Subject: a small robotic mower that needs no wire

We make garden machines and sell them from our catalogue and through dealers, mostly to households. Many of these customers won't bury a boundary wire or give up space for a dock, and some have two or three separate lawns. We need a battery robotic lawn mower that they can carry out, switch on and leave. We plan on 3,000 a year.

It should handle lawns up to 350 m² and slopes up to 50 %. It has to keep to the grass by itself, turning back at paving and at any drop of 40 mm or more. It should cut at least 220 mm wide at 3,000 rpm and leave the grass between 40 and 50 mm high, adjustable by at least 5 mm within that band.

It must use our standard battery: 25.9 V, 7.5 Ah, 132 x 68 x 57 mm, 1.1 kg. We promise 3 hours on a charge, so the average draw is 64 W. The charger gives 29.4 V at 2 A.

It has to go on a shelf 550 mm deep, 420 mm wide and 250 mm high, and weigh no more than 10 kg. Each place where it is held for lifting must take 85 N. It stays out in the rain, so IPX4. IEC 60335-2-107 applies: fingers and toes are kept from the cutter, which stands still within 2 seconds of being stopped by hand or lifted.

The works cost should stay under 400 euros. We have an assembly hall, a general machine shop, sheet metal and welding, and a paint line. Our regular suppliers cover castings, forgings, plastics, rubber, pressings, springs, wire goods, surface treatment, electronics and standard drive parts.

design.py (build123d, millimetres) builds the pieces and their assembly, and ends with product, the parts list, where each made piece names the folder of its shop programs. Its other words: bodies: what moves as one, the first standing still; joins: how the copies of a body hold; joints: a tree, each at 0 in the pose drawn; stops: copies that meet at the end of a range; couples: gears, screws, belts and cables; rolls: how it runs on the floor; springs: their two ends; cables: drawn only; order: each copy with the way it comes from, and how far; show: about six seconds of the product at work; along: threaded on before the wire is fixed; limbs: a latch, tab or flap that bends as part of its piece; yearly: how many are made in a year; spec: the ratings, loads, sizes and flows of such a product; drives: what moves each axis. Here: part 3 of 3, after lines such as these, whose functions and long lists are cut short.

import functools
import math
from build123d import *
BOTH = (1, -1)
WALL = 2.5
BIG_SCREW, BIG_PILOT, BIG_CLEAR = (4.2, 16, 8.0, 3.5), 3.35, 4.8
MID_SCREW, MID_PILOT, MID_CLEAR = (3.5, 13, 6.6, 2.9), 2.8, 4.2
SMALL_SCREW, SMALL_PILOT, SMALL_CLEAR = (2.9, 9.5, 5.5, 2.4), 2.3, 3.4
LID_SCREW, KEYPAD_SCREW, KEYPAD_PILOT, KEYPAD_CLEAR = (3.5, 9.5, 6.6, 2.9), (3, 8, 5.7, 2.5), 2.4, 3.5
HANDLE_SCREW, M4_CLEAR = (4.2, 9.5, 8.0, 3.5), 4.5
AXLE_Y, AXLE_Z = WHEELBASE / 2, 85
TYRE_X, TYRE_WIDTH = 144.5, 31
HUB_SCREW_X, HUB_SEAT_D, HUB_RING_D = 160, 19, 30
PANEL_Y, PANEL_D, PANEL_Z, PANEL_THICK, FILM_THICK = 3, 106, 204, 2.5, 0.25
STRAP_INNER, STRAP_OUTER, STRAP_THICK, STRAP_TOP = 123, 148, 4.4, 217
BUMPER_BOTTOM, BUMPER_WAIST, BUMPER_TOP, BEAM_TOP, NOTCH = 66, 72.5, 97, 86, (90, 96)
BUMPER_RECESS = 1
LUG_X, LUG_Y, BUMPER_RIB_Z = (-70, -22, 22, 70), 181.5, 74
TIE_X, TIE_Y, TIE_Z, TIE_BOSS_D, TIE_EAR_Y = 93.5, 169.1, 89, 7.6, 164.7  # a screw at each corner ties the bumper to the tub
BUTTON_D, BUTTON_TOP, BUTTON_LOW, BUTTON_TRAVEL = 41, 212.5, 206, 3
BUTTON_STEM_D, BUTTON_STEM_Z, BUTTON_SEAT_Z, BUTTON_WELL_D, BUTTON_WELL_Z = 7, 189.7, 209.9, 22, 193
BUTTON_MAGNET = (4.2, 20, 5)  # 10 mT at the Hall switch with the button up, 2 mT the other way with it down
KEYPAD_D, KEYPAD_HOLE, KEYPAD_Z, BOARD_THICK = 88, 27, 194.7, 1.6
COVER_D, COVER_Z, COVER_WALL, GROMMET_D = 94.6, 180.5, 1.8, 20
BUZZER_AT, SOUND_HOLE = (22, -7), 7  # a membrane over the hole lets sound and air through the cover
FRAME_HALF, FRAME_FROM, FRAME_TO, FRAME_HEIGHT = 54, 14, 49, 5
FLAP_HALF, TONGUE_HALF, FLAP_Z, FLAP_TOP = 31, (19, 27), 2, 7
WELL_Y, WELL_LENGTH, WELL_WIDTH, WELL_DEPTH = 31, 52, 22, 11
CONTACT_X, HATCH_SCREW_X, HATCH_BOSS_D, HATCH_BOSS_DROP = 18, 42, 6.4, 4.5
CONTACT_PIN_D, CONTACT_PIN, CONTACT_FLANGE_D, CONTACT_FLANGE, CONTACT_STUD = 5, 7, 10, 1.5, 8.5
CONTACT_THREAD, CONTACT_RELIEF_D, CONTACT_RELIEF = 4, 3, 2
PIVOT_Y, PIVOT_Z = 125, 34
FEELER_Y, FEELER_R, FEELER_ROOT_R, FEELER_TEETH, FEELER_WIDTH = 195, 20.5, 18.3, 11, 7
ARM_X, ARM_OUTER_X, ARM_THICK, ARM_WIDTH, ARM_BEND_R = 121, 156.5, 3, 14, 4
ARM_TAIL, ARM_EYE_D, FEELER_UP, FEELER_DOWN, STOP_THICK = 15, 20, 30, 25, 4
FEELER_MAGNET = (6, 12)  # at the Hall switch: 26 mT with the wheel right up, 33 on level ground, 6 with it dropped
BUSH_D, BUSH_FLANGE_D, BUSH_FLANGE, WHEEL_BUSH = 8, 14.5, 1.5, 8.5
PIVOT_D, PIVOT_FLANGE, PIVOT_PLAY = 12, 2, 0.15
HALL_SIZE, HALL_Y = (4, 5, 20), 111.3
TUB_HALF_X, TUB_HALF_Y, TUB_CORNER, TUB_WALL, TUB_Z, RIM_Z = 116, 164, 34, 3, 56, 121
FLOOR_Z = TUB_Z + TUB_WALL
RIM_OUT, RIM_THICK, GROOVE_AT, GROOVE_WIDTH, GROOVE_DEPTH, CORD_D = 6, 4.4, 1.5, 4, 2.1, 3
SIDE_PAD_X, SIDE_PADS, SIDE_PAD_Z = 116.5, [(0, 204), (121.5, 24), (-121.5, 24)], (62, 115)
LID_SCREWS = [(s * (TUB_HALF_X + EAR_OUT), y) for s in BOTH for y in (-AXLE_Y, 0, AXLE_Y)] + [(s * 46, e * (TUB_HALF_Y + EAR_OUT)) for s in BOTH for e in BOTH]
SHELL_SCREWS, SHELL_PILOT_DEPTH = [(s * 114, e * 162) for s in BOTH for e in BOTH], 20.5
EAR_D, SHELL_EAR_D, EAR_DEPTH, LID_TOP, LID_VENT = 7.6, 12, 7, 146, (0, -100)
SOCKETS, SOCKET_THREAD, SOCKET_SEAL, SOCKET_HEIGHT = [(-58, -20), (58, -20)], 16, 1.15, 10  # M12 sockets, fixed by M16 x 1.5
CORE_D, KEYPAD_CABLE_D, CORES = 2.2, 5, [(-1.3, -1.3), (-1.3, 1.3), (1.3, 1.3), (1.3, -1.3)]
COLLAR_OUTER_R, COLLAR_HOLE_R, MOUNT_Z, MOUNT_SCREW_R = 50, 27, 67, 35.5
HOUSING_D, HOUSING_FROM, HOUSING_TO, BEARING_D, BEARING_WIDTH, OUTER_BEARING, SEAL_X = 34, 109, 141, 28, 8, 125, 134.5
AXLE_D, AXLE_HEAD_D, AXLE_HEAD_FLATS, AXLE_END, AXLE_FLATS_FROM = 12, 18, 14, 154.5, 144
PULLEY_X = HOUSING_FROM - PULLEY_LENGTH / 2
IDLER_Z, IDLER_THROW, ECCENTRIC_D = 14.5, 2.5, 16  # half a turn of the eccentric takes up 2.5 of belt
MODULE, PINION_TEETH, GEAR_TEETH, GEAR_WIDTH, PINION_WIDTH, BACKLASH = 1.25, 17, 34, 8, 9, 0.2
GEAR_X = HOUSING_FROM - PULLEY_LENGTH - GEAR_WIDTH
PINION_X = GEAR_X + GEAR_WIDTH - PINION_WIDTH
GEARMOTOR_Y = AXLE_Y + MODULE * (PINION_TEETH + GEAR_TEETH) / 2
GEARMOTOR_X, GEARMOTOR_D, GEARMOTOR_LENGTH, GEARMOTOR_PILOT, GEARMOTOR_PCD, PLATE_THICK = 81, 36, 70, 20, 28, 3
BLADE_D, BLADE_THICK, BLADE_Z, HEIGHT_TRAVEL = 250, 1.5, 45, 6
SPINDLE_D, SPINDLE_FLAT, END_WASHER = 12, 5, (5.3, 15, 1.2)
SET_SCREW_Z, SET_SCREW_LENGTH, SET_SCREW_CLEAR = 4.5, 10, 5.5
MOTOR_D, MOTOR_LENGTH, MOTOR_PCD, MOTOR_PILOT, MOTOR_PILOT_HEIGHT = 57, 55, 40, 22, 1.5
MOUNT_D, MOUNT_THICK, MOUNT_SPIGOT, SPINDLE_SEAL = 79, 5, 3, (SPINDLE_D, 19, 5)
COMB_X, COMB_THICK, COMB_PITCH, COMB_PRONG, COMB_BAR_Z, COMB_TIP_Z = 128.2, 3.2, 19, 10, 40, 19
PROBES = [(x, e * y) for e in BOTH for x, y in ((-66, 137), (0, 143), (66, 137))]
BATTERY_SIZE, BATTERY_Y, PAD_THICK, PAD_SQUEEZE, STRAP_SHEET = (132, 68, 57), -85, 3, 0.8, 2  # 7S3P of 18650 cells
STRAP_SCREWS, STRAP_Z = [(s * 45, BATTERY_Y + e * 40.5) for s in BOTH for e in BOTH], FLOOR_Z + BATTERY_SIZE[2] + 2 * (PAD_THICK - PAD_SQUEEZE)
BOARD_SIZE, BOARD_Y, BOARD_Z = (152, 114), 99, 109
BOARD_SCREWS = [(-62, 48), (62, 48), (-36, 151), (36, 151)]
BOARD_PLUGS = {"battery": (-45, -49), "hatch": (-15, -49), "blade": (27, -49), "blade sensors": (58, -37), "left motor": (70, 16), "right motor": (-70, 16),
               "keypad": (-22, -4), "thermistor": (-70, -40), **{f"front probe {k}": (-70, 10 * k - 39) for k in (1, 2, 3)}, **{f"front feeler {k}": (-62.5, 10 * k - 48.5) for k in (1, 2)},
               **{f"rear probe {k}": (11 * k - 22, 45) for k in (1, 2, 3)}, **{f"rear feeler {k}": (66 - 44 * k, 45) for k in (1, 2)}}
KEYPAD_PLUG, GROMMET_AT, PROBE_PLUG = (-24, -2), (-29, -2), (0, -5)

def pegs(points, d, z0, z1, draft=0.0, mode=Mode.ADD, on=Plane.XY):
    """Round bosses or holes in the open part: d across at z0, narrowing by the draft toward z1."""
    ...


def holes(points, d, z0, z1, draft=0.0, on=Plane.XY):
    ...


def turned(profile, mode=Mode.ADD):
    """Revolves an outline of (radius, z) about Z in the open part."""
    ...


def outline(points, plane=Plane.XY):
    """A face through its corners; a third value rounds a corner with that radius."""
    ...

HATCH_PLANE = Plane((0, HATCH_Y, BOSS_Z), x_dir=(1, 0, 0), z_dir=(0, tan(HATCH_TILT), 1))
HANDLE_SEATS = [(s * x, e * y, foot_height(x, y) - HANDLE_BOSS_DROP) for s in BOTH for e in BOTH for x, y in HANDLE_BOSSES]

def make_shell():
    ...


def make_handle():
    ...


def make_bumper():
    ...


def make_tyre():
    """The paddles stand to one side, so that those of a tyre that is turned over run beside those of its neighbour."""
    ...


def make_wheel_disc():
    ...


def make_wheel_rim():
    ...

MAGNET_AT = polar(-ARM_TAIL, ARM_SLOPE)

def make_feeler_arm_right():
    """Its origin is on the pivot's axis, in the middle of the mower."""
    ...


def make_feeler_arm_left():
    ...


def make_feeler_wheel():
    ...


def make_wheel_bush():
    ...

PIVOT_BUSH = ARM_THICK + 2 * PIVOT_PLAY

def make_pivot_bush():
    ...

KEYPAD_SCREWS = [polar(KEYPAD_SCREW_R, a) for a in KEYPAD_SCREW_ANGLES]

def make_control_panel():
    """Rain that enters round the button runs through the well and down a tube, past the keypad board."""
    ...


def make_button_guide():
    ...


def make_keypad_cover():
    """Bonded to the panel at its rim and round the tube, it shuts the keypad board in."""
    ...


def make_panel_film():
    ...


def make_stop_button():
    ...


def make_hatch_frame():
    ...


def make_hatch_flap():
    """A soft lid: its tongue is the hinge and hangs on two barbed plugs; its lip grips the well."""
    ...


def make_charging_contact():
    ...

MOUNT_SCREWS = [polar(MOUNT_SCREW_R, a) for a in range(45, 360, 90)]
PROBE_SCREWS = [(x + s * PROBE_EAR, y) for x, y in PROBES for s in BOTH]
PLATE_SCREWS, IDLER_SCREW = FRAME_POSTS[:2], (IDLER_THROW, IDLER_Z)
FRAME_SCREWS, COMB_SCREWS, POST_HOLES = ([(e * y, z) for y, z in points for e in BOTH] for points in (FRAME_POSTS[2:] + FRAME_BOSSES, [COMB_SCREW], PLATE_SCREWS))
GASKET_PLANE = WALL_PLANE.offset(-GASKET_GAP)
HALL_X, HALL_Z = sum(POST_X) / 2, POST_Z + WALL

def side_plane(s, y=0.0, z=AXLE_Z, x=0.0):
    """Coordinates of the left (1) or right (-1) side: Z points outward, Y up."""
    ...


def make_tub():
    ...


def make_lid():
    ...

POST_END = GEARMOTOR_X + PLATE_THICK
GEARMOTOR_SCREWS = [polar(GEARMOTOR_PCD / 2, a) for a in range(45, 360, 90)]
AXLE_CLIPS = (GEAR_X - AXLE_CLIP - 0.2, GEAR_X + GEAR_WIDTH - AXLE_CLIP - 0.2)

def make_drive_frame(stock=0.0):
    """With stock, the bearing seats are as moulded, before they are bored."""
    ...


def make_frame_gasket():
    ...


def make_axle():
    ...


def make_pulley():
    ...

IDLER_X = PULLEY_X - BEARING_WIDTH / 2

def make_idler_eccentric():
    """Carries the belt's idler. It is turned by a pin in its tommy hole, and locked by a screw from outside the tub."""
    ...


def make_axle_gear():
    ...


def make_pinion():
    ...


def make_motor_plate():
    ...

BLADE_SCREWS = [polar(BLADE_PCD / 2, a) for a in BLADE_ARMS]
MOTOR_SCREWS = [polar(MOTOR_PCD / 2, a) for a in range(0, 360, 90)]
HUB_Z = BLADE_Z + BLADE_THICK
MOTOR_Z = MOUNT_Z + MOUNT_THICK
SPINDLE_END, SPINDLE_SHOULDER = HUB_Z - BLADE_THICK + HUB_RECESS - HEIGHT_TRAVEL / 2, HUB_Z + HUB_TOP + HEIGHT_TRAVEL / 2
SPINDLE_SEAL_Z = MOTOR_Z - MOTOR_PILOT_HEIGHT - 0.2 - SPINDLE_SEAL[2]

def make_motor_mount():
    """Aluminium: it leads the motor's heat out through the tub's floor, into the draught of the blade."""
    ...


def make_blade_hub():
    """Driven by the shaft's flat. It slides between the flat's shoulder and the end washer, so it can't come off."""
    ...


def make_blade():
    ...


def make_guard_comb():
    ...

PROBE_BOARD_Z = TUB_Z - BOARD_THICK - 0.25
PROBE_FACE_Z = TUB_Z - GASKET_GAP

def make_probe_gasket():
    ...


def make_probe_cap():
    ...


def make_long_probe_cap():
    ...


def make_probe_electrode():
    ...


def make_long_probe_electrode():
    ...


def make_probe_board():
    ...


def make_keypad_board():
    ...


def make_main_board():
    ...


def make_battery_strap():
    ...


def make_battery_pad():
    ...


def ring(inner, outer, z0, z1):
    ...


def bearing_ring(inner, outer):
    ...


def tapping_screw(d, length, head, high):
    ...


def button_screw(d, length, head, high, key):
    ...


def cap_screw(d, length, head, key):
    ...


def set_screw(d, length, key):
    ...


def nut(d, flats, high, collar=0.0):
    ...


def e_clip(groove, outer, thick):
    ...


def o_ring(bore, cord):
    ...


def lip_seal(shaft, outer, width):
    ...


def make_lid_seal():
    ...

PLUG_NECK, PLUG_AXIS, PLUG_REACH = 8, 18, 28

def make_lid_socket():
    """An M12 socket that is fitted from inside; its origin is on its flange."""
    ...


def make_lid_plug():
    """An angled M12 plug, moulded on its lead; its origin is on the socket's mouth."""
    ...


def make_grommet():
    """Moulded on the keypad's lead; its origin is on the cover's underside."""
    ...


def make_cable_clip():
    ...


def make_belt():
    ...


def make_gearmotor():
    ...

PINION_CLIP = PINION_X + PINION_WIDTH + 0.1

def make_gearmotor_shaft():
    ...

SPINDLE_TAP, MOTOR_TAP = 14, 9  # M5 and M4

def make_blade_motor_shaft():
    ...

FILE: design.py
def make_blade_motor():
    r, bore, pilot = MOTOR_D / 2, SPINDLE_D / 2 + 0.05, MOTOR_PILOT / 2
    with BuildPart() as case:
        turned([(bore, -MOTOR_PILOT_HEIGHT), (pilot, -MOTOR_PILOT_HEIGHT), (pilot, 0), (r, 0), (r, MOTOR_LENGTH - 2), (r - 2, MOTOR_LENGTH), (0, MOTOR_LENGTH), (0, MOTOR_LENGTH - 5), (bore, MOTOR_LENGTH - 5)])
        holes(MOTOR_SCREWS, 4, 0, MOTOR_TAP)
    return case.part


def make_battery():
    with BuildPart() as pack:
        Box(*BATTERY_SIZE, align=(Align.CENTER, Align.CENTER, Align.MIN))
        fillet(pack.edges().filter_by(Axis.Y), 8)
    return pack.part


def make_hall_switch():
    """Its Hall element lies 2.5 over the lower tip; the magnet swings up and away from it when the wheel drops."""
    with BuildPart() as sensor:
        Box(*HALL_SIZE, align=(Align.CENTER, Align.CENTER, Align.MIN))
        chamfer(sensor.edges().filter_by(Axis.Z).group_by(Axis.X)[0], 1)
    return sensor.part


def make_rocker_switch():
    """Sealed at the front; its two leads are potted into its back."""
    with BuildPart() as switch:
        for size, z in (((21, 15, 2), 1), ((19, 12.7, 17), -8.5)):
            with Locations((0, 0, z)):
                Box(*size)
        extrude(outline([(-8.3, 2), (8.3, 2), (8.3, 5.1), (0, 3.4), (-8.3, 3.1)], Plane.XZ), 5, both=True)
    return switch.part


def make_ring_terminal():
    with BuildPart() as terminal:
        add(ring(4.3, 8, -0.8, 0))
        with Locations((0, 7, -0.4)):
            Box(3.5, 7, 0.8)
        pegs([(0, -2.4)], 4, -7, -13, on=Plane.XZ)
    return terminal.part


# ---------------------------------------------------------------- places

SIDES = {1: "left", -1: "right"}
CORNERS = [(s, e) for s in BOTH for e in (-1, 1)]
CORNER_NAMES = [f"{SIDES[s]} {'front' if e < 0 else 'rear'}" for s, e in CORNERS]
UPWARD = Rot(180, 0, 0)
SPRING_D, SPRING_WIRE, SPRING_FREE, SPRING_FITTED = 17, 0.9, 28, BUTTON_SEAT_Z - BUTTON_WELL_Z
BATTERY_Z = FLOOR_Z + PAD_THICK - PAD_SQUEEZE
BUSH_X = ARM_OUTER_X + ARM_THICK
HARNESS_X, HARNESS_CLIPS, SEALING_WASHER = -79, (-94, -68), 0.8
SOCKET_Z = LID_TOP - WALL - SOCKET_SEAL
WASHER_X, END_WASHER_Z = SIDE_PAD_X + SEALING_WASHER, SPINDLE_END - END_WASHER[2]
CONTACTS = [(s * CONTACT_X, WELL_Y) for s in BOTH]
TERMINAL_Z = -WELL_DEPTH - 2
CONTACT_NUT_Z = TERMINAL_Z - 0.8 - 0.5  # a spring washer keeps the terminal tight as the plastic settles


def side(s, y, z, x):
    return Location(side_plane(s, y, z, x))


def on_axle(s, e, x=0.0):
    """On an axle, turned so that a paddle stands on the ground."""
    return side(s, e * AXLE_Y, AXLE_Z, x) * Rot(0, 0, -90)


def on_gearmotor(s, x):
    return side(s, GEARMOTOR_Y, AXLE_Z, x) * Rot(0, 0, 90 + 90 * s)


def on_feeler(s, e, x):
    return side(s, e * FEELER_Y, FEELER_R, x)


def on_hatch(x, y, z):
    return Location(HATCH_PLANE) * Pos(x, y, z)


if __name__ == "__main__":
    big, mid, small, lid_screw, keypad_screw, handle_screw = (tapping_screw(*size) for size in (BIG_SCREW, MID_SCREW, SMALL_SCREW, LID_SCREW, KEYPAD_SCREW, HANDLE_SCREW))
    handle, bumper, tyre, disc, rim, axle = make_handle(), make_bumper(), make_tyre(), make_wheel_disc(), make_wheel_rim(), make_axle()
    frame, pulley, gear, pinion, motor_plate, comb = make_drive_frame(), make_pulley(), make_axle_gear(), make_pinion(), make_motor_plate(), make_guard_comb()
    arm_right, arm_left, feeler_wheel, wheel_bush, pivot_bush = make_feeler_arm_right(), make_feeler_arm_left(), make_feeler_wheel(), make_wheel_bush(), make_pivot_bush()
    cap, electrode, probe_board, pad, contact = make_probe_cap(), make_probe_electrode(), make_probe_board(), make_battery_pad(), make_charging_contact()
    gearmotor, belt, cable_clip, hall, terminal = make_gearmotor(), make_belt(), make_cable_clip(), make_hall_switch(), make_ring_terminal()
    gearmotor_shaft, eccentric, socket, lid_plug = make_gearmotor_shaft(), make_idler_eccentric(), make_lid_socket(), make_lid_plug()
    screw_m4x16, screw_m4x40 = (button_screw(4, length, 7.6, 2.2, 2.5) for length in (16, 40))
    inner_ring, outer_ring, axle_seal = bearing_ring(AXLE_D, 17.1), bearing_ring(17.7, BEARING_D), lip_seal(AXLE_HEAD_D, BEARING_D, 6)
    clip_6, clip_8, magnet, washer, lock_nut, contact_nut = e_clip(6, 12, 0.7), e_clip(8, 16, 1), ring(0, FEELER_MAGNET[0], 0, FEELER_MAGNET[1]), ring(3.2, 7, 0, 0.5), nut(3, 5.5, 2.4, 1.6), nut(4, 7, 3.2)
    hub_screw, screw_m4, screw_m3, feeler_screw = button_screw(10, 16, 17.5, 5.5, 6), button_screw(4, 8, 7.6, 2.2, 2.5), button_screw(3, 8, 5.7, 1.65, 2), cap_screw(3, 20, 5.5, 2.5)
    socket_seal, socket_nut, sealing_washer, membrane = ring(SOCKET_THREAD, 21, 0, 1.5), nut(SOCKET_THREAD, 19, 3), ring(4.3, 9, 0, SEALING_WASHER), ring(0, 13, 0, 0.3)
    frame_gasket, probe_gasket, long_cap, long_electrode = make_frame_gasket(), make_probe_gasket(), make_long_probe_cap(), make_long_probe_electrode()
    assembly = Compound(children=[
        Location() * make_tub(),  # Tub-1
        Location() * make_lid(),  # Lid-1
        Location() * make_lid_seal(),  # Lid seal-1
        *[Pos(x, y, RIM_Z + WALL) * lid_screw for x, y in LID_SCREWS],  # Lid screw
        Pos(*SOCKETS[0], SOCKET_Z) * socket,  # Hatch socket-1
        Pos(*SOCKETS[1], SOCKET_Z) * socket,  # Keypad socket-1
        *[Pos(x, y, SOCKET_Z) * socket_seal for x, y in SOCKETS],  # Socket seal
        *[Pos(x, y, LID_TOP) * socket_nut for x, y in SOCKETS],  # Socket nut
        Pos(*SOCKETS[0], SOCKET_Z + SOCKET_HEIGHT) * lid_plug,  # Hatch plug-1
        Pos(*SOCKETS[1], SOCKET_Z + SOCKET_HEIGHT) * lid_plug,  # Keypad plug-1

        *[Pos(HARNESS_X, y, FLOOR_Z) * cable_clip for y in HARNESS_CLIPS],  # Cable clip
        Pos(*LID_VENT, LID_TOP) * membrane,  # Vent membrane-1
        Location() * make_shell(),  # Shell-1
        *[Pos(x, y, RIM_Z - RIM_THICK + 0.6) * UPWARD * big for x, y in SHELL_SCREWS],  # Shell screw
        *[Rot(0, 0, a) * handle for a in (0, 180)],  # Handle
        *[Pos(x, y, z - WALL) * UPWARD * handle_screw for x, y, z in HANDLE_SEATS],  # Handle screw
        *[Rot(0, 0, a) * bumper for a in (0, 180)],  # Bumper
        *[Pos(x, e * LUG_Y, BEAM_TOP - BUMPER_RECESS + TUB_WALL) * big for e in BOTH for x in LUG_X],  # Bumper screw
        *[side(s, e * TIE_Y, TIE_Z, TIE_X + WALL) * mid for s, e in CORNERS],  # Tie screw
        Pos(0, PANEL_Y, 0) * make_control_panel(),  # Control panel-1
        Pos(0, PANEL_Y, PANEL_Z) * make_panel_film(),  # Panel film-1
        Pos(0, PANEL_Y, KEYPAD_Z) * make_keypad_board(),  # Keypad board-1
        *[Pos(x, PANEL_Y + y, KEYPAD_Z) * UPWARD * keypad_screw for x, y in KEYPAD_SCREWS],  # Keypad screw
        Pos(0, PANEL_Y, 0) * make_keypad_cover(),  # Keypad cover-1
        Pos(GROMMET_AT[0], PANEL_Y + GROMMET_AT[1], COVER_Z) * make_grommet(),  # Keypad grommet-1
        Pos(BUZZER_AT[0], PANEL_Y + BUZZER_AT[1], COVER_Z) * UPWARD * membrane,  # Vent membrane-2
        Pos(0, PANEL_Y, 0) * make_button_guide(),  # Button guide-1
        Pos(0, PANEL_Y, 0) * make_stop_button(),  # Stop button-1
        Pos(0, PANEL_Y, BUTTON_WELL_Z) * ring(SPRING_D - 2 * SPRING_WIRE, SPRING_D, 0, SPRING_FITTED),  # Button spring-1
        Pos(0, PANEL_Y, BUTTON_STEM_Z) * ring(*BUTTON_MAGNET[:2], -BUTTON_MAGNET[2], 0),  # Button magnet-1
        Pos(0, PANEL_Y, BUTTON_STEM_Z - BUTTON_MAGNET[2]) * UPWARD * mid,  # Button screw-1
        on_hatch(0, 0, 0) * make_hatch_frame(),  # Hatch frame-1
        on_hatch(0, 0, 0) * make_hatch_flap(),  # Hatch flap-1
        *[on_hatch(s * HATCH_SCREW_X, WELL_Y, -HATCH_BOSS_DROP - WALL) * UPWARD * small for s in BOTH],  # Hatch screw
        on_hatch(0, WELL_Y, -WELL_DEPTH) * make_rocker_switch(),  # Main switch-1
        *[on_hatch(x, y, -WELL_DEPTH) * contact for x, y in CONTACTS],  # Charging contact
        *[on_hatch(x, y, TERMINAL_Z) * Rot(0, 0, 180) * terminal for x, y in CONTACTS],  # Ring terminal
        *[on_hatch(x, y, CONTACT_NUT_Z) * ring(4.3, 9, 0, 0.5) for x, y in CONTACTS],  # Contact washer
        *[on_hatch(x, y, CONTACT_NUT_Z) * UPWARD * contact_nut for x, y in CONTACTS],  # Contact nut
        *[side(s, 0, AXLE_Z, 0) * frame for s in BOTH],  # Drive frame
        *[side(s, 0, AXLE_Z, 0) * Location(GASKET_PLANE) * frame_gasket for s in BOTH],  # Frame gasket
        *[side(s, y, AXLE_Z + z, SIDE_PAD_X) * big for s in BOTH for y, z in FRAME_SCREWS],  # Frame screw
        *[side(s, 0, AXLE_Z, 0) * comb for s in BOTH],  # Guard comb
        *[side(s, y, AXLE_Z + z, SIDE_PAD_X + COMB_THICK) * big for s in BOTH for y, z in COMB_SCREWS],  # Comb screw
        *[on_axle(s, e, x) * outer_ring for s, e in CORNERS for x in (HOUSING_FROM, OUTER_BEARING)],  # Bearing 2RS outer ring
        *[on_axle(s, e, x) * inner_ring for s, e in CORNERS for x in (HOUSING_FROM, OUTER_BEARING)],  # Bearing 2RS inner ring
        *[on_axle(s, e, SEAL_X) * axle_seal for s, e in CORNERS],  # Axle seal
        *[on_axle(s, e) * axle for s, e in CORNERS],  # Axle
        *[on_axle(s, e, PULLEY_X) * Rot(180 * (e < 0), 0, 0) * pulley for s, e in CORNERS],  # Pulley
        *[side(s, 0, AXLE_Z, PULLEY_X) * belt for s in BOTH],  # Belt
        *[side(s, 0, AXLE_Z + IDLER_Z, IDLER_X) * eccentric for s in BOTH],  # Idler eccentric
        *[side(s, 0, AXLE_Z + IDLER_Z, IDLER_X) * outer_ring for s in BOTH],  # Idler outer ring
        *[side(s, 0, AXLE_Z + IDLER_Z, IDLER_X) * inner_ring for s in BOTH],  # Idler inner ring
        *[side(s, s * IDLER_THROW, AXLE_Z + IDLER_Z, SIDE_PAD_X) * sealing_washer for s in BOTH],  # Idler washer
        *[side(s, s * IDLER_THROW, AXLE_Z + IDLER_Z, WASHER_X) * screw_m4x16 for s in BOTH],  # Idler screw, nylon patch
        *[on_axle(s, 1, GEAR_X) * gear for s in BOTH],  # Axle gear
        *[on_axle(s, e, AXLE_CLIPS[e < 0] + 0.03) * clip_8 for s, e in CORNERS],  # Axle clip
        *[on_axle(s, e) * rim for s, e in CORNERS],  # Wheel rim
        *[on_axle(s, e, TYRE_X) * Rot(180 * (e > 0), 0, 0) * tyre for s, e in CORNERS],  # Tyre
        *[on_axle(s, e) * disc for s, e in CORNERS],  # Wheel disc
        *[on_axle(s, e, HUB_SCREW_X) * hub_screw for s, e in CORNERS],  # Hub screw, thread lock
        *[on_gearmotor(s, GEARMOTOR_X) * gearmotor for s in BOTH],  # Wheel gearmotor
        *[on_gearmotor(s, GEARMOTOR_X) * gearmotor_shaft for s in BOTH],  # Gearmotor shaft
        *[side(1, GEARMOTOR_Y, AXLE_Z, x) * motor_plate for x in (GEARMOTOR_X, -POST_END)],  # Motor plate
        *[on_gearmotor(s, POST_END) * Pos(x, y) * screw_m3 for s in BOTH for x, y in GEARMOTOR_SCREWS],  # Gearmotor screw, thread lock
        *[side(s, y, AXLE_Z + z, SIDE_PAD_X) * sealing_washer for s in BOTH for y, z in PLATE_SCREWS],  # Plate washer
        *[side(s, y, AXLE_Z + z, WASHER_X) * screw_m4x40 for s in BOTH for y, z in PLATE_SCREWS],  # Plate screw, nylon patch
        *[on_gearmotor(s, PINION_X) * pinion for s in BOTH],  # Pinion
        *[on_gearmotor(s, PINION_CLIP) * clip_6 for s in BOTH],  # Pinion clip
        Location() * make_motor_mount(),  # Motor mount-1
        Pos(0, 0, MOUNT_Z - 0.5) * o_ring(58, 2),  # Mount O-ring-1
        *[Pos(x, y, MOTOR_Z) * mid for x, y in MOUNT_SCREWS],  # Mount screw
        Pos(0, 0, SPINDLE_SEAL_Z) * lip_seal(*SPINDLE_SEAL),  # Spindle seal-1
        Pos(0, 0, MOTOR_Z) * make_blade_motor(),  # Blade motor-1
        Location() * make_blade_motor_shaft(),  # Blade motor shaft-1
        *[Pos(x, y, MOUNT_Z - MOUNT_SPIGOT) * UPWARD * sealing_washer for x, y in MOTOR_SCREWS],  # Sealing washer
        *[Pos(x, y, MOUNT_Z - MOUNT_SPIGOT - SEALING_WASHER) * UPWARD * screw_m4x16 for x, y in MOTOR_SCREWS],  # Motor screw, thread lock
        Pos(0, 0, HUB_Z) * make_blade_hub(),  # Blade hub-1
        Pos(0, 0, END_WASHER_Z) * ring(*END_WASHER[:2], 0, END_WASHER[2]),  # End washer-1
        Pos(0, 0, END_WASHER_Z) * UPWARD * button_screw(5, 12, 9.5, 2.75, 3),  # End screw, thread lock-1
        side(1, 0, HUB_Z + SET_SCREW_Z, SPINDLE_FLAT + SET_SCREW_LENGTH) * set_screw(5, SET_SCREW_LENGTH, 2.5),  # Height set screw, thread lock-1
        Pos(0, 0, BLADE_Z) * make_blade(),  # Blade-1
        *[Pos(x, y, BLADE_Z) * UPWARD * screw_m4 for x, y in BLADE_SCREWS],  # Blade screw, thread lock
        *[Rot(0, 0, a) * Pos(0, PIVOT_Y, PIVOT_Z) * arm_left for a in (180, 0)],  # Feeler arm left
        *[Rot(0, 0, a) * Pos(0, PIVOT_Y, PIVOT_Z) * arm_right for a in (0, 180)],  # Feeler arm right
        *[side(s, e * PIVOT_Y, PIVOT_Z, ARM_X - PIVOT_PLAY) * pivot_bush for s, e in CORNERS],  # Pivot bush
        *[side(s, e * PIVOT_Y, PIVOT_Z, ARM_X - PIVOT_PLAY + PIVOT_BUSH + PIVOT_FLANGE) * big for s, e in CORNERS],  # Pivot screw
        *[side(s, e * (PIVOT_Y + MAGNET_AT[0]), PIVOT_Z + MAGNET_AT[1], ARM_X + ARM_THICK - FEELER_MAGNET[1]) * magnet for s, e in CORNERS],  # Feeler magnet
        *[Pos(s * HALL_X, e * HALL_Y, HALL_Z) * Rot(0, 0, 90 - 90 * s) * hall for s, e in CORNERS],  # Drop-off sensor
        *[on_feeler(s, e, BUSH_X + WHEEL_BUSH / 2) * feeler_wheel for s, e in CORNERS],  # Feeler wheel
        *[on_feeler(s, e, BUSH_X) * wheel_bush for s, e in CORNERS],  # Wheel bush
        *[on_feeler(s, e, x) * washer for s, e in CORNERS for x in (BUSH_X + WHEEL_BUSH + BUSH_FLANGE, ARM_OUTER_X - 0.5)],  # Feeler washer
        *[on_feeler(s, e, BUSH_X + WHEEL_BUSH + BUSH_FLANGE + 0.5) * feeler_screw for s, e in CORNERS],  # Feeler screw
        *[on_feeler(s, e, ARM_OUTER_X - 0.5) * UPWARD * lock_nut for s, e in CORNERS],  # Feeler nut
        *[Pos(x, y, 0) * cap for x, y in PROBES if x],  # Probe cap
        *[Pos(x, y, 0) * long_cap for x, y in PROBES if not x],  # Long probe cap
        *[Pos(x, y, PROBE_FACE_Z) * probe_gasket for x, y in PROBES],  # Probe gasket
        *[Pos(x, y, PROBE_BOARD_Z) * probe_board for x, y in PROBES],  # Probe board
        *[Pos(x, y, PROBE_BOARD_Z) * electrode for x, y in PROBES if x],  # Probe electrode
        *[Pos(x, y, PROBE_BOARD_Z) * long_electrode for x, y in PROBES if not x],  # Long probe electrode
        *[Pos(x, y, FLOOR_Z) * mid for x, y in PROBE_SCREWS],  # Probe screw
        Pos(0, BATTERY_Y, BATTERY_Z) * make_battery(),  # Battery-1
        *[Pos(0, BATTERY_Y, z) * pad for z in (FLOOR_Z, STRAP_Z - PAD_THICK)],  # Battery pad
        Pos(0, BATTERY_Y, STRAP_Z) * make_battery_strap(),  # Battery strap-1
        *[Pos(x, y, STRAP_Z + STRAP_SHEET) * mid for x, y in STRAP_SCREWS],  # Strap screw
        Pos(0, BOARD_Y, BOARD_Z) * make_main_board(),  # Main board-1
        *[Pos(x, y, BOARD_Z + BOARD_THICK) * mid for x, y in BOARD_SCREWS],  # Board screw
    ])


# ---------------------------------------------------------------- product

def copies(name, first, last=None):
    return [f"{name}-{k}" for k in range(first, (last or first) + 1)]


def share(name, each, k):
    """The k-th lot of so many copies."""
    return copies(name, each * k + 1, each * (k + 1))


def made(name, material, finish, **more):
    return {name: {"folder": name.lower().replace(" ", "_"), "material": material, "finish": finish, **more}}


def bought(what, *names, **more):
    return {name: {"bought": what, **more} for name in names}


def tapped(points, d, pitch, z0, z1):
    return [{"male": False, "d": d, "pitch": pitch, "from": [x, y, z0], "to": [x, y, z1]} for x, y in points]


def put(what, way=None, travel=30, **more):
    return {"put": [what] if isinstance(what, str) else what, **({"from": list(way), "travel": travel} if way else {}), **more}


def group(name, *steps):
    return {"group": name, "steps": list(steps)}


def wire(d, finish, *points):
    """A cable on the chassis through points, each with its direction."""
    return {"d": d, "finish": finish, "through": [["chassis", list(at), list(way)] for at, way in points]}


def plug(name, pin=(0, 0)):
    x, y = BOARD_PLUGS[name]
    return (x + pin[0], BOARD_Y + y + pin[1], BOARD_Z + BOARD_THICK), DOWN


UP, DOWN, AHEAD, BACK = (0, 0, 1), (0, 0, -1), (0, -1, 0), (0, 1, 0)
BLACK, SHELL_GREY, STAINLESS = "#262628 plastic", "#adafb9 plastic", "stainless steel"
ARMS = ["Feeler arm left-1", "Feeler arm right-1", "Feeler arm right-2", "Feeler arm left-2"]
PROBE_KINDS = [("Probe", 1), ("Long probe", 1), ("Probe", 2), ("Probe", 3), ("Long probe", 2), ("Probe", 4)]
GEARMOTOR = "brushless gear motor 36 mm, 24 V 15 W, 51:1, 1.1 N m at 70 rpm, with Hall sensors as encoder"
BLADE_MOTOR = "brushless motor 57 mm, 24 V 80 W, 0.25 N m at 3000 rpm, 12 mm shaft, two sealed ball bearings, with Hall sensors as encoder"
HUB_SCREW, BLADE_SCREW, MOTOR_SCREW, GEARMOTOR_SCREW, SET_SCREW, END_SCREW = (f"{name} screw, thread lock" for name in ("Hub", "Blade", "Motor", "Gearmotor", "Height set", "End"))
PLATE_SCREW, LOCK_SCREW = (f"{name} screw, nylon patch" for name in ("Plate", "Idler"))  # they pass through the tub, which a liquid lock would crack
SOCKET_THREADS = [{"male": True, "d": SOCKET_THREAD, "pitch": 1.5, "from": [0, 0, 0], "to": [0, 0, SOCKET_HEIGHT]}, *tapped([(0, 0)], 12, 1, SOCKET_HEIGHT, SOCKET_HEIGHT - PLUG_NECK - 1)]
PLUG_THREADS = [{"male": True, "d": 12, "pitch": 1, "from": [0, 0, 0], "to": [0, 0, -PLUG_NECK]}]
HATCH_UP = tuple(HATCH_PLANE.z_dir)
HATCH_DOWN = tuple(-HATCH_PLANE.z_dir)
hatch_point = lambda *p: tuple(HATCH_PLANE.from_local_coords(p))

bodies, joints, joins, stops, couples, order = {"chassis": []}, [], [], [], [], [put("Tub-1")]

for k, ((s, e), name) in enumerate(zip(CORNERS, CORNER_NAMES)):
    n, wheel, arm = k + 1, f"{name} wheel", f"{name} feeler"
    bodies[wheel] = [f"{piece}-{n}" for piece in ("Axle", "Pulley", "Axle clip", "Wheel rim", "Tyre", "Wheel disc", HUB_SCREW)] + share("Bearing 2RS inner ring", 2, k) + [f"Axle gear-{n // 2}"] * (e > 0)
    bodies[arm] = [ARMS[k], *(f"{piece}-{n}" for piece in ("Feeler magnet", "Wheel bush", "Feeler screw", "Feeler nut")), *share("Feeler washer", 2, k)]
    bodies[f"{arm} wheel"] = [f"Feeler wheel-{n}"]
    joints += [{"name": wheel, "type": "hinge", "on": "chassis", "moves": wheel, "at": [s * TYRE_X, e * AXLE_Y, AXLE_Z], "axis": [1, 0, 0]},
               {"name": arm, "type": "hinge", "on": "chassis", "moves": arm, "at": [s * (ARM_X + 1), e * PIVOT_Y, PIVOT_Z], "axis": [e, 0, 0], "range": [-FEELER_DOWN, FEELER_UP], "holds_by": "load", "lifted": True},
               {"name": f"{arm} wheel", "type": "hinge", "on": arm, "moves": f"{arm} wheel", "at": [s * (BUSH_X + WHEEL_BUSH / 2), e * FEELER_Y, FEELER_R], "axis": [1, 0, 0]}]
    stops += [{"joint": arm, "at": at, "between": [ARMS[k], "Tub-1"]} for at in (-FEELER_DOWN, FEELER_UP)]
    joins += [[copy, f"Drive frame-{k // 2 + 1}", "press"] for copy in (*share("Bearing 2RS outer ring", 2, k), f"Axle seal-{n}")]
    joins += [[copy, f"Axle-{n}", "press"] for copy in share("Bearing 2RS inner ring", 2, k)]  # a light push fit, held by shoulder and clip
    joins += [[f"Feeler magnet-{n}", ARMS[k], "glue"], [f"Drop-off sensor-{n}", "Tub-1", "glue"], [f"Axle clip-{n}", f"Axle-{n}", "snap"]]

order.append(put(copies("Drop-off sensor", 1, 4), path=[[0, 0, 110]]))
for k, (kind, number) in enumerate(PROBE_KINDS):
    n = k + 1
    joins.append([f"{kind} electrode-{number}", f"Probe board-{n}", "solder"])
    order += [group(f"aerial {n}", put(f"Probe board-{n}"), put(f"{kind} electrode-{number}", DOWN, 10)),
              group(f"probe {n}", put(f"{kind} cap-{number}"), put(f"Probe gasket-{n}", UP, 10), put(f"@aerial {n}", UP, 30)),
              put(f"@probe {n}", DOWN, 20), put(share("Probe screw", 2, k), UP, 80)]

for k, s in enumerate(BOTH):
    n, name, out, inward = k + 1, SIDES[s], (s, 0, 0), (-s, 0, 0)
    front, rear = 2 * k + 1, 2 * k + 2
    lift = lambda shift: [[-s * shift, 0, 0], [0, 0, 80]]
    bearing = lambda m: [f"Bearing 2RS outer ring-{m}", f"Bearing 2RS inner ring-{m}"]
    bodies[f"{name} pinion"] = [f"{piece}-{n}" for piece in ("Gearmotor shaft", "Pinion", "Pinion clip")]
    joints.append({"name": f"{name} pinion", "type": "hinge", "on": "chassis", "moves": f"{name} pinion", "at": [s * PINION_X, GEARMOTOR_Y, AXLE_Z], "axis": [1, 0, 0]})
    bodies[f"{name} idler"] = [f"Idler outer ring-{n}"]
    joints.append({"name": f"{name} idler", "type": "hinge", "on": "chassis", "moves": f"{name} idler", "at": [s * PULLEY_X, 0, AXLE_Z + IDLER_Z], "axis": [1, 0, 0]})
    couples += [{"follows": f"{name} pinion", "drive": f"{name} rear wheel", "ratio": -GEAR_TEETH / PINION_TEETH, "between": [f"Pinion-{n}", f"Axle gear-{n}"]},
                {"follows": f"{name} front wheel", "drive": f"{name} rear wheel", "between": [f"Pulley-{front}", f"Pulley-{rear}"], "belt": f"Belt-{n}"},
                {"follows": f"{name} idler", "drive": f"{name} rear wheel", "between": [f"Idler outer ring-{n}", f"Pulley-{rear}"], "belt": f"Belt-{n}", "crossed": True}]
    joins += [[f"Pinion clip-{n}", f"Gearmotor shaft-{n}", "snap"], [f"Idler inner ring-{n}", f"Idler eccentric-{n}", "press"]]
    # Each axle takes its outer bearing on the bench, over a tube under the inner ring. A stepped sleeve then pushes head and outer ring
    # into the housing together, while an anvil in the tub backs the inner bearing: no force passes through the balls.
    order += [group(f"{name} frame", put(f"Drive frame-{n}"), *(put(bearing(2 * m - 1), inward, 30) for m in (front, rear)), put(f"Frame gasket-{n}", out, 32)),
              put(f"@{name} frame", path=lift(29)), put(share("Frame screw", len(FRAME_SCREWS), k), out),
              *(step for m in (front, rear) for step in (group(f"axle {m}", put(f"Axle-{m}"), put(bearing(2 * m), inward, 50)), put(f"@axle {m}", out, 60))), put(share("Axle seal", 2, k), out, 25),
              put(f"Pulley-{rear}", path=lift(26.5)), put(f"Belt-{n}", path=lift(24.5)), put(f"Pulley-{front}", path=lift(26.5)), put(f"Axle gear-{n}", path=lift(14)),
              put(share("Axle clip", 2, k), UP, 50), group(f"{name} idler", put(f"Idler eccentric-{n}"), put([f"Idler outer ring-{n}", f"Idler inner ring-{n}"], inward, 15)),
              put(f"@{name} idler", path=lift(14)), put(f"Idler washer-{n}", out), put(f"{LOCK_SCREW}-{n}", out), put(f"Guard comb-{n}", out), put(share("Comb screw", 2, k), out)]
for k, s in enumerate(BOTH):
    n, name, out = k + 1, SIDES[s], (s, 0, 0)
    order += [group(f"{name} motor", put([f"Wheel gearmotor-{n}", f"Gearmotor shaft-{n}"]), put(f"Motor plate-{n}", out), put(share(GEARMOTOR_SCREW, 4, k), out), put(f"Pinion-{n}", out), put(f"Pinion clip-{n}", (0, 1, 0), 15)),
              put(f"@{name} motor", path=[[-s * 17, 0, 0], [0, 0, 80]]), put(share("Plate washer", 2, k), out), put(share(PLATE_SCREW, 2, k), out, 50)]

bodies["spindle"] = ["Blade motor shaft-1", "End washer-1", f"{END_SCREW}-1"]
bodies["cutter"] = ["Blade hub-1", f"{SET_SCREW}-1", "Blade-1", *copies(BLADE_SCREW, 1, 4)]
bodies["stop button"] = ["Stop button-1", "Button magnet-1", "Button screw-1"]
joints += [{"name": "blade", "type": "hinge", "on": "chassis", "moves": "spindle", "at": [0, 0, MOUNT_Z], "axis": [0, 0, 1]},
           {"name": "cutting height", "type": "slide", "on": "spindle", "moves": "cutter", "at": [0, 0, HUB_Z], "axis": [0, 0, 1], "range": [-HEIGHT_TRAVEL / 2, HEIGHT_TRAVEL / 2],
            "holds_by": [f"{SET_SCREW}-1", "Blade motor shaft-1"]},
           {"name": "stop button", "type": "slide", "on": "chassis", "moves": "stop button", "at": [0, PANEL_Y, BUTTON_WELL_Z], "axis": [0, 0, 1], "range": [-BUTTON_TRAVEL, 0]}]
stops += [{"joint": "cutting height", "at": s * HEIGHT_TRAVEL / 2, "between": ["Blade hub-1", copy]} for s, copy in ((-1, "End washer-1"), (1, "Blade motor shaft-1"))]
stops += [{"joint": "stop button", "at": -BUTTON_TRAVEL, "between": ["Stop button-1", "Button guide-1"]}, {"joint": "stop button", "at": 0, "between": ["Button magnet-1", "Control panel-1"]}]
joins += [["Spindle seal-1", "Motor mount-1", "press"], ["Button guide-1", "Control panel-1", "press"], ["Keypad cover-1", "Control panel-1", "glue"], ["Keypad grommet-1", "Keypad cover-1", "snap"],
          ["Vent membrane-1", "Lid-1", "glue"], ["Vent membrane-2", "Keypad cover-1", "glue"], *([copy, "Tub-1", "glue"] for copy in copies("Cable clip", 1, 2)), ["Battery pad-1", "Tub-1", "glue"], ["Battery pad-2", "Battery strap-1", "glue"],
          ["Control panel-1", "Shell-1", "glue"], ["Panel film-1", "Control panel-1", "glue"], ["Hatch flap-1", "Shell-1", "snap"], ["Main switch-1", "Hatch frame-1", "snap"]]

order += [group("blade drive", put("Motor mount-1"), put("Spindle seal-1", UP, 15), put(["Blade motor-1", "Blade motor shaft-1"], UP, 70), put(copies("Sealing washer", 1, 4), DOWN),
                put(copies(MOTOR_SCREW, 1, 4), DOWN)),
          put("Mount O-ring-1", UP, 70), put("@blade drive", UP, 100), put(copies("Mount screw", 1, 4), UP, 70),
          put(copies("Cable clip", 1, 2), path=[[10, 0, 0], [0, 0, 70]]), put("Battery pad-1", UP, 70), put("Battery-1", UP, 70), group("strap", put("Battery strap-1"), put("Battery pad-2", DOWN, 10)), put("@strap", UP), put(copies("Strap screw", 1, 4), UP),
          put("Main board-1", UP), put(copies("Board screw", 1, 4), UP), put("Lid seal-1", UP),
          group("lid", put("Lid-1"), put(copies("Socket seal", 1, 2), DOWN, 10), put(["Hatch socket-1", "Keypad socket-1"], DOWN, 15), put(copies("Socket nut", 1, 2), UP, 15), put("Vent membrane-1", UP, 10)),
          put("@lid", UP, 70), put(copies("Lid screw", 1, len(LID_SCREWS)), UP, 40), put(["Hatch plug-1", "Keypad plug-1"], UP, 15),
          put("Bumper-1", BACK, 30), put("Bumper-2", AHEAD, 30), put(copies("Bumper screw", 1, 8), UP, 60), *(put(share("Tie screw", 2, k), (s, 0, 0), 100) for k, s in enumerate(BOTH)),
          group("panel", put("Control panel-1"), put("Panel film-1", UP, 10), put("Button guide-1", UP), put("Button spring-1", UP), put("Stop button-1", UP), put("Button magnet-1", DOWN, 15), put("Button screw-1", DOWN),
                put("Keypad board-1", DOWN), put(copies("Keypad screw", 1, 4), DOWN), put("Keypad cover-1", DOWN), put("Keypad grommet-1", DOWN, 10), put("Vent membrane-2", DOWN, 10)),
          group("hatch", put("Hatch frame-1"), put("Main switch-1", HATCH_UP, 40), put(copies("Charging contact", 1, 2), HATCH_UP), put(copies("Ring terminal", 1, 2), HATCH_DOWN, 20),
                put(copies("Contact washer", 1, 2), HATCH_DOWN, 20), put(copies("Contact nut", 1, 2), HATCH_DOWN, 20)),
          group("shell", put("Shell-1"), put("@panel", UP), put("@hatch", HATCH_UP, 40), put(copies("Hatch screw", 1, 2), HATCH_DOWN), put("Hatch flap-1", HATCH_UP),
                put(copies("Handle", 1, 2), UP), put(copies("Handle screw", 1, 8), DOWN)),
          put("@shell", UP, 80), put(copies("Shell screw", 1, 4), DOWN, 100)]
for k, ((s, e), name) in enumerate(zip(CORNERS, CORNER_NAMES)):
    n, out, inward = k + 1, (s, 0, 0), (-s, 0, 0)
    order += [group(f"{name} feeler", put(ARMS[k]), put(f"Feeler magnet-{n}", inward, 15), put(f"Feeler wheel-{n}", out), put(f"Wheel bush-{n}", out), put(f"Feeler washer-{2 * n - 1}", out),
                    put(f"Feeler screw-{n}", out), put(f"Feeler washer-{2 * n}", inward, 10), put(f"Feeler nut-{n}", inward, 10)),
              put(f"@{name} feeler", out, 60), put(f"Pivot bush-{n}", out), put(f"Pivot screw-{n}", out)]
for k, ((s, e), name) in sorted(enumerate(zip(CORNERS, CORNER_NAMES)), key=lambda item: -item[1][0][1]):
    n, out = k + 1, (s, 0, 0)
    order += [group(f"{name} wheel", put(f"Wheel rim-{n}"), put(f"Tyre-{n}", out, 35)), put(f"@{name} wheel", out, 60), put(f"Wheel disc-{n}", out), put(f"{HUB_SCREW}-{n}", out)]
order += [group("cutter", put("Blade hub-1"), put(f"{SET_SCREW}-1", (1, 0, 0), 20), put("Blade-1", DOWN, 20), put(copies(BLADE_SCREW, 1, 4), DOWN)), put("@cutter", DOWN, 50),
          put("End washer-1", DOWN, 10), put(f"{END_SCREW}-1", DOWN, 20)]

# Rails
#   25.9 V (29.4 V full), 10 A: battery, fuse, main switch under the hatch, a transistor that starts the capacitors softly, three motor bridges.
#   29.4 V, 2 A: charger on the two hatch contacts, 3 A fuse and diode, to the battery.
#   12 V, 0.25 A: step-down converter on the main board, for the blade's gate driver and the 5 V regulator.
#   5 V, 0.15 A: Hall sensors of the three motors, and the 3.3 V regulator.
#   3.3 V, 0.1 A: processor, radio, tilt sensor, keypad, grass probes and drop-off sensors.
# Loads and inputs
#   Blade motor, 3.3 A (7 A peak): six-transistor bridge, by the plugs "blade" and "blade sensors".
#   Wheel gearmotors, 0.6 A each: one driver each, by "left motor" and "right motor". Its comparator limits the current to 1.5 A, and the processor reads it on a shunt.
#   A collision shows as a jolt at the tilt sensor, and as a rise of both currents from 0.1 A on the level to 0.4 A or more as the tyres slip.
#   Grass probes, on three-core leads: through a multiplexer to a timer's input, each by a plug "probe" of its own. Drop-off sensors: by the plugs "feeler".
#   Battery thermistor: by "thermistor". Keys, lamps and buzzer: by "keypad".
#   Stop button: its magnet holds a Hall switch on the keypad board. Pressed, or with the cable broken, that line turns off the high sides of all three bridges in hardware.
#   The wheels' low sides then short their windings and hold the mower; the processor brakes the blade in the same way, and waits for a key.
cables = [wire(2.6, colour, ((-35 + dx, BATTERY_Y + BATTERY_SIZE[1] / 2, 105), BACK), ((-47 + dx, 25, 126), BACK), plug("battery", (dx, 0))) for dx, colour in ((-2, "red rubber"), (2, "black rubber"))]
cables += [wire(2, "white rubber", ((-62, BATTERY_Y + BATTERY_SIZE[1] / 2, 98), BACK), ((-66, 35, 124), BACK), plug("thermistor")),
           wire(4, "black rubber", ((-2, MOTOR_D / 2 - 0.1, 122), (0.3, 1, 0.9)), ((15, 42, 131), (1, 0.5, 0)), plug("blade")),
           wire(3, "grey rubber", ((22, 18.1, 122), (1, 0.8, 0.8)), ((39, 42, 131), (0.5, 1, 0)), plug("blade sensors"))]
for s in BOTH:
    cables.append(wire(4, "black rubber", ((s * 24, GEARMOTOR_Y - GEARMOTOR_D / 2, AXLE_Z), AHEAD), ((s * 52, 68, 88), (s, -0.2, 0.1)), ((s * 83, 62, 112), UP), ((s * 79, 92, 133), BACK), plug(f"{SIDES[s]} motor")))
for k, (x, y) in enumerate(PROBES):
    start, lane = ((x + PROBE_PLUG[0], y + PROBE_PLUG[1], PROBE_BOARD_Z + BOARD_THICK), UP), k % 3 - 1
    if y > 0:
        cables.append(wire(3, "grey rubber", start, *([((x * 0.5, 158.2, 84), (-lane, 0, 0.6))] if lane else []), ((lane * 3.2, 158.3, 110), UP), ((lane * 7, 151.1, 124), AHEAD), plug(f"rear probe {lane + 2}")))
    else:
        across = [((-40, -150, 78 + 3.2 * lane), (-1, 0, 0)), ((-73 - 2.4 * lane, -134, 78 + 3.2 * lane), (-0.4, 1, -0.3))] if lane > -1 else [((-70, -131, 72), (-0.4, 1, 0))]
        clipped = [((HARNESS_X - 3.2 * lane, y, FLOOR_Z + 2.55), BACK) for y in (HARNESS_CLIPS[0] - 7, HARNESS_CLIPS[1] + 7)]
        cables.append(wire(3, "grey rubber", start, *across, *clipped, ((-75 - 3.2 * lane, 50, 131), BACK), plug(f"front probe {lane + 2}")))
for s, e in CORNERS:
    x, y, number = s * HALL_X, e * HALL_Y, BOTH.index(s) + 1
    start = [((x, y, HALL_Z + HALL_SIZE[2]), UP), ((x, e * 106, 104), UP), ((x, e * 106, 112), UP)]
    if e > 0:
        cables.append(wire(2, "blue rubber", *start, ((s * 70, 135, 128), (-s, 0.3, 0)), ((s * 36, 142, 127), (-s, 0, 0)), plug(f"rear feeler {number}")))
    else:
        across = [((60, -100, 133), (-1, 0.3, 0)), ((-60, -72, 133), (-1, 0.6, 0))] if s > 0 else []
        cables.append(wire(2, "blue rubber", *start, *across, ((-90 + 2 * s, -20, 128), BACK), ((-70 + 2 * s, 44, 135), (0.3, 1, 0)), plug(f"front feeler {number}")))
# The leads to the shell are plugged into the lid. They lie in loops over it and under it, so that shell and lid can be lifted off.
hatch_ends = [((-CONTACT_X, WELL_Y - 13, TERMINAL_Z - 2.4), tuple(HATCH_PLANE.y_dir)), ((-3.5, WELL_Y, -WELL_DEPTH - 17), HATCH_UP),
              ((3.5, WELL_Y, -WELL_DEPTH - 17), HATCH_UP), ((CONTACT_X, WELL_Y - 13, TERMINAL_Z - 2.4), tuple(HATCH_PLANE.y_dir))]
under_socket = lambda k, dx=0, dy=0: ((SOCKETS[k][0] + dx, SOCKETS[k][1] + dy, SOCKET_Z - 7), UP)
from_plug = lambda k, dx=0, dz=0: ((SOCKETS[k][0] + dx, SOCKETS[k][1] - PLUG_REACH, SOCKET_Z + SOCKET_HEIGHT + PLUG_AXIS + dz), AHEAD)
for pin, (u, v), (end, way) in zip((-6, -2, 2, 6), CORES, hatch_ends):
    colour, rise = "black rubber" if pin < -3 else "red rubber", ((end[0], 70, 156), (0, 1, 0)) if abs(pin) < 3 else ((end[0], 54, 166), (0, 0.6, 1))
    cables += [wire(CORE_D, colour, (plug("hatch", (pin, 0))[0], UP), ((-24 + u, 34, 128 + v), (-0.6, -1, 0)), ((-42 + u, 16 - v, 100), DOWN), ((-50 + u, -2, 76 - v), (-0.4, -1, 0)),
                    ((SOCKETS[0][0] + u, SOCKETS[0][1] + v, 100), UP), under_socket(0, u, v)),
               wire(CORE_D, colour, from_plug(0, -u, v), ((-34, -88 - u, 158 + v), (1, 0, 0)), ((-8 + u, -50, 151 + v), BACK), ((u, 15, 151 + v), BACK), rise, (hatch_point(*end), way))]
cables += [wire(KEYPAD_CABLE_D, "grey rubber", (plug("keypad")[0], UP), ((2, 95, 131), (1, 0, 0)), ((54, 72, 134), (0.3, -1, 0)), ((62, 28, 105), DOWN), ((60, 4, 80), AHEAD), ((*SOCKETS[1], 105), UP), under_socket(1)),
           wire(KEYPAD_CABLE_D, "grey rubber", from_plug(1), ((34, -84, 162), (-1, 0, 0)), ((8, -56, 158), BACK), ((-14, -22, 157), (-0.6, 1, 0)),
                *(((GROMMET_AT[0], PANEL_Y + GROMMET_AT[1], z), UP) for z in (COVER_Z - 5, COVER_Z + 1)), ((KEYPAD_PLUG[0] - 1, PANEL_Y + KEYPAD_PLUG[1], KEYPAD_Z), UP))]

product = {
    "name": "Robotic lawn mower, four-wheel drive, with grass sensors",
    "yearly": 3000,

    "pieces": {
        **made("Shell", "ASA", SHELL_GREY), **made("Tub", "ASA", BLACK), **made("Lid", "ASA", BLACK), **made("Bumper", "ASA", "#1c1c1e plastic"),
        **made("Handle", "PA6-GF30", "#3a3a3c plastic"), **made("Control panel", "ASA", "#9c9da3 plastic"), **made("Panel film", "PC", "#a4a5aa plastic", flexible=True),
        **made("Keypad cover", "ASA", BLACK), **made("Button guide", "acetal (POM)", "#ece8d8 plastic"), **made("Stop button", "ASA", "#b3281c plastic"), **made("Button spring", "stainless steel 304", STAINLESS),
        **made("Hatch frame", "ASA", BLACK), **made("Hatch flap", "TPE", "#38383a rubber"),
        **made("Charging contact", "brass C360", "nickel", threads=[{"male": True, "d": CONTACT_THREAD, "pitch": 0.7, "from": [0, 0, -CONTACT_STUD], "to": [0, 0, -CONTACT_RELIEF]}]),
        **made("Tyre", "rubber EPDM", "#3b3b3d rubber"), **made("Wheel disc", "PA6-GF30", "#3b3b3d plastic"), **made("Wheel rim", "PA6-GF30", BLACK),
        **made("Axle", "stainless steel 303", STAINLESS), **made("Drive frame", "PA6-GF30", BLACK), **made("Pulley", "sintered steel", "steel"),
        **made("Idler eccentric", "stainless steel 303", STAINLESS),
        **made("Axle gear", "sintered steel", "steel"), **made("Pinion", "sintered steel", "steel"), **made("Motor plate", "galvanised steel DX51D", "zinc steel"),
        **made("Motor mount", "aluminium 6061-T6", "aluminium"), **made("Blade hub", "aluminium 6061-T6", "aluminium"), **made("Blade", "stainless steel 420", STAINLESS), **made("Guard comb", "PA6-GF30", BLACK),
        **made("Feeler arm left", "stainless steel 304", STAINLESS), **made("Feeler arm right", "stainless steel 304", STAINLESS), **made("Feeler wheel", "PA6", BLACK),
        **made("Wheel bush", "acetal (POM)", "#ece8d8 plastic"), **made("Pivot bush", "sintered bronze", "bronze"),
        **made("Probe cap", "ASA", BLACK), **made("Probe electrode", "brass C260", "brass"), **made("Probe board", "FR4", "green plastic"),
        **made("Long probe cap", "ASA", BLACK), **made("Long probe electrode", "brass C260", "brass"),
        **made("Main board", "FR4", "green plastic"), **made("Keypad board", "FR4", "green plastic"),
        **made("Battery strap", "aluminium 5052-H32", "aluminium"), **made("Battery pad", "foam", "black foam"),
        **made("Frame gasket", "foam", "black foam"), **made("Probe gasket", "foam", "black foam"),  # closed-cell EPDM sponge
        **bought("TAPPING 4.2x16", "Shell screw", "Bumper screw", "Frame screw", "Comb screw", "Pivot screw", finish=STAINLESS), **bought("TAPPING 4.2x9.5", "Handle screw", finish=STAINLESS),
        **bought("TAPPING 3.5x13", "Button screw", "Mount screw", "Tie screw", "Probe screw", "Strap screw", "Board screw", finish=STAINLESS),
        **bought("TAPPING 3.5x9.5", "Lid screw", finish=STAINLESS), **bought("TAPPING 3x8", "Keypad screw", finish=STAINLESS), **bought("TAPPING 2.9x9.5", "Hatch screw", finish=STAINLESS),
        **bought("ISO7380 M10x16", HUB_SCREW, finish=STAINLESS), **bought("ISO7380 M4x8", BLADE_SCREW, finish=STAINLESS),
        **bought("ISO7380 M4x16", MOTOR_SCREW, LOCK_SCREW, finish=STAINLESS), **bought("ISO7380 M4x40", PLATE_SCREW, finish=STAINLESS), **bought("ISO7380 M3x8", GEARMOTOR_SCREW),
        **bought("ISO4762 M3x20", "Feeler screw", finish=STAINLESS), **bought("ISO7089 M3", "Feeler washer", finish=STAINLESS), **bought("ISO10511 M3", "Feeler nut", finish=STAINLESS),
        **bought("ISO4032 M4", "Contact nut", finish="brass"), **bought("DIN137 M4", "Contact washer", finish=STAINLESS), **bought("ISO4026 M5x10", SET_SCREW, finish=STAINLESS),
        **bought("ISO7380 M5x12", END_SCREW, finish=STAINLESS), **bought("large washer 5.3 x 15 x 1.2, ISO 7093", "End washer", material="stainless steel 304", finish=STAINLESS, grams=1.5),
        **bought("DIN6799 8", "Axle clip"), **bought("DIN6799 6", "Pinion clip", finish=STAINLESS),
        **bought("BEARING 6001", "Bearing 2RS outer ring", "Bearing 2RS inner ring", "Idler outer ring", "Idler inner ring"), **bought("MAGNET 6x12", "Feeler magnet"),
        **bought("ORING 58x2", "Mount O-ring"), **bought("sealed rocker switch IP67 for a 19 x 13 cut-out, 16 A at 30 V DC, with potted leads", "Main switch", finish=BLACK, grams=8),
        **bought("radial shaft seal 18 x 28 x 6", "Axle seal", material="rubber NBR", finish="black rubber", grams=5),
        **bought("radial shaft seal 12 x 19 x 5", "Spindle seal", material="rubber NBR", finish="black rubber", grams=2),
        **bought("sponge cord 3 mm, joined to a ring", "Lid seal", material="rubber EPDM", finish="black rubber", grams=5),
        **bought("NYLON M4", "Sealing washer", "Plate washer", "Idler washer"),
        **bought("sealed panel socket M12, T-coded, 4 poles, 12 A, rear mounting, with leads", "Hatch socket", finish="nickel", grams=18, threads=SOCKET_THREADS),
        **bought("sealed panel socket M12, A-coded, 8 poles, 2 A, rear mounting, with leads", "Keypad socket", finish="nickel", grams=18, threads=SOCKET_THREADS),
        **bought("angled plug M12, T-coded, 4 poles, 12 A, moulded on its lead", "Hatch plug", finish=BLACK, grams=15, threads=PLUG_THREADS),
        **bought("angled plug M12, A-coded, 8 poles, 2 A, moulded on its lead", "Keypad plug", finish=BLACK, grams=15, threads=PLUG_THREADS),
        **bought("lock nut M16 x 1.5", "Socket nut", material="brass C360", finish="nickel", grams=3, threads=tapped([(0, 0)], SOCKET_THREAD, 1.5, 0, 3)),
        **bought("flat seal 16 x 21 x 1.5", "Socket seal", material="rubber EPDM", finish="black rubber", grams=0.3),
        **bought("sealing grommet for a 20 mm hole and a 5 mm cable", "Keypad grommet", material="rubber EPDM", finish="black rubber", grams=1.5),
        **bought("self-adhesive cable clip 18 x 12", "Cable clip", material="PA6", finish="white plastic", grams=0.5),
        **bought("self-adhesive vent membrane 13 mm on polyester backing", "Vent membrane", material="PET", finish="white plastic", grams=0.1),
        **bought("toothed belt HTD 440-5M-9, 5 mm pitch", "Belt", material="rubber CR", finish="black rubber", grams=16),
        **bought("ring magnet 20 x 4.2 x 5, N42, epoxy-coated", "Button magnet", finish="black paint", grams=11),
        **bought("crimp ring terminal M4", "Ring terminal", material="copper", finish="tin", grams=1),
        **bought("potted Hall switch with lead, 3.3 V, on at 16 mT, off at 12 mT", "Drop-off sensor", finish=BLACK, grams=3),
        **bought("lithium-ion battery pack 7S3P, 25.9 V 7.5 Ah, with protection board and thermistor", "Battery", finish="#2a5fb0 plastic", grams=1100),
        **bought(GEARMOTOR, "Wheel gearmotor", finish="steel", grams=387, threads=tapped(GEARMOTOR_SCREWS, 3, 0.5, 0, -7)), **bought(GEARMOTOR, "Gearmotor shaft", finish="steel", grams=13),
        **bought(BLADE_MOTOR, "Blade motor", finish="black paint", grams=615, threads=tapped(MOTOR_SCREWS, 4, 0.7, 0, MOTOR_TAP)),
        **bought(BLADE_MOTOR, "Blade motor shaft", finish=STAINLESS, grams=65, threads=tapped([(0, 0)], 5, 0.8, SPINDLE_END, SPINDLE_END + SPINDLE_TAP)),
    },
    "bodies": bodies,
    "joins": joins,
    "joints": joints,
    "stops": stops,
    "couples": couples,
    "limbs": [{"name": "hatch", "of": "Hatch flap-1", "box": [[-40, FRAME_FROM - 4, -5], [40, FRAME_TO + 5, 10]], "at": list(hatch_point(0, FRAME_FROM - 4, FLAP_Z + 1)), "axis": [1, 0, 0], "range": [0, 80]}],
    "springs": [{"copy": "Button spring-1", "from": ["chassis", [0, PANEL_Y, BUTTON_WELL_Z]], "to": ["stop button", [0, PANEL_Y, BUTTON_WELL_Z + SPRING_FITTED]]}],
    "drives": [*({"joint": f"{SIDES[s]} rear wheel", "by": [f"Wheel gearmotor-{k + 1}", f"Gearmotor shaft-{k + 1}"], "rated": 2.0, "peak": 4.0, "speed": 204} for k, s in enumerate(BOTH)),
               {"joint": "blade", "by": ["Blade motor-1", "Blade motor shaft-1"], "rated": 0.25, "peak": 0.5, "speed": 18000}],
    "rolls": {"along": [0, -1, 0], "wheels": [[f"{name} wheel", f"Tyre-{k + 1}"] for k, name in enumerate(CORNER_NAMES)] + [[f"{name} feeler wheel", f"Feeler wheel-{k + 1}"] for k, name in enumerate(CORNER_NAMES)]},
    "cables": cables,
    "order": order,
    "show": [{"move": {"cutting height": -HEIGHT_TRAVEL / 2}, "seconds": 0.5},
             {"move": {"roll": 450, "blade": 2160}, "seconds": 1.8, "steady": True},
             {"move": {"roll": 540, "blade": 2880, "left front feeler": FEELER_UP, "right front feeler": FEELER_UP}, "seconds": 0.6, "steady": True},
             {"move": {"roll": 90, "blade": 5040, "left front feeler": 0, "right front feeler": 0}, "seconds": 1.8, "steady": True},
             {"move": {"stop button": -BUTTON_TRAVEL, "blade": 5220}, "seconds": 0.4},
             {"move": {"stop button": 0, "hatch": 70}, "seconds": 0.9}],
    "spec": {"size": [370, 485, None], "grams": 8600, "volts": 25.9, "watts": 64, "ip": 4, "run_hours": 3, "use": "outdoor, wet", "rpm": 3000,
             "loads": [{"on": f"Handle-{n}", "newtons": 85, "way": [0, 0, 1], "at": [s * (STRAP_INNER + STRAP_OUTER) / 2, 0, STRAP_TOP - STRAP_THICK]} for n, s in ((1, 1), (2, -1))]},
}
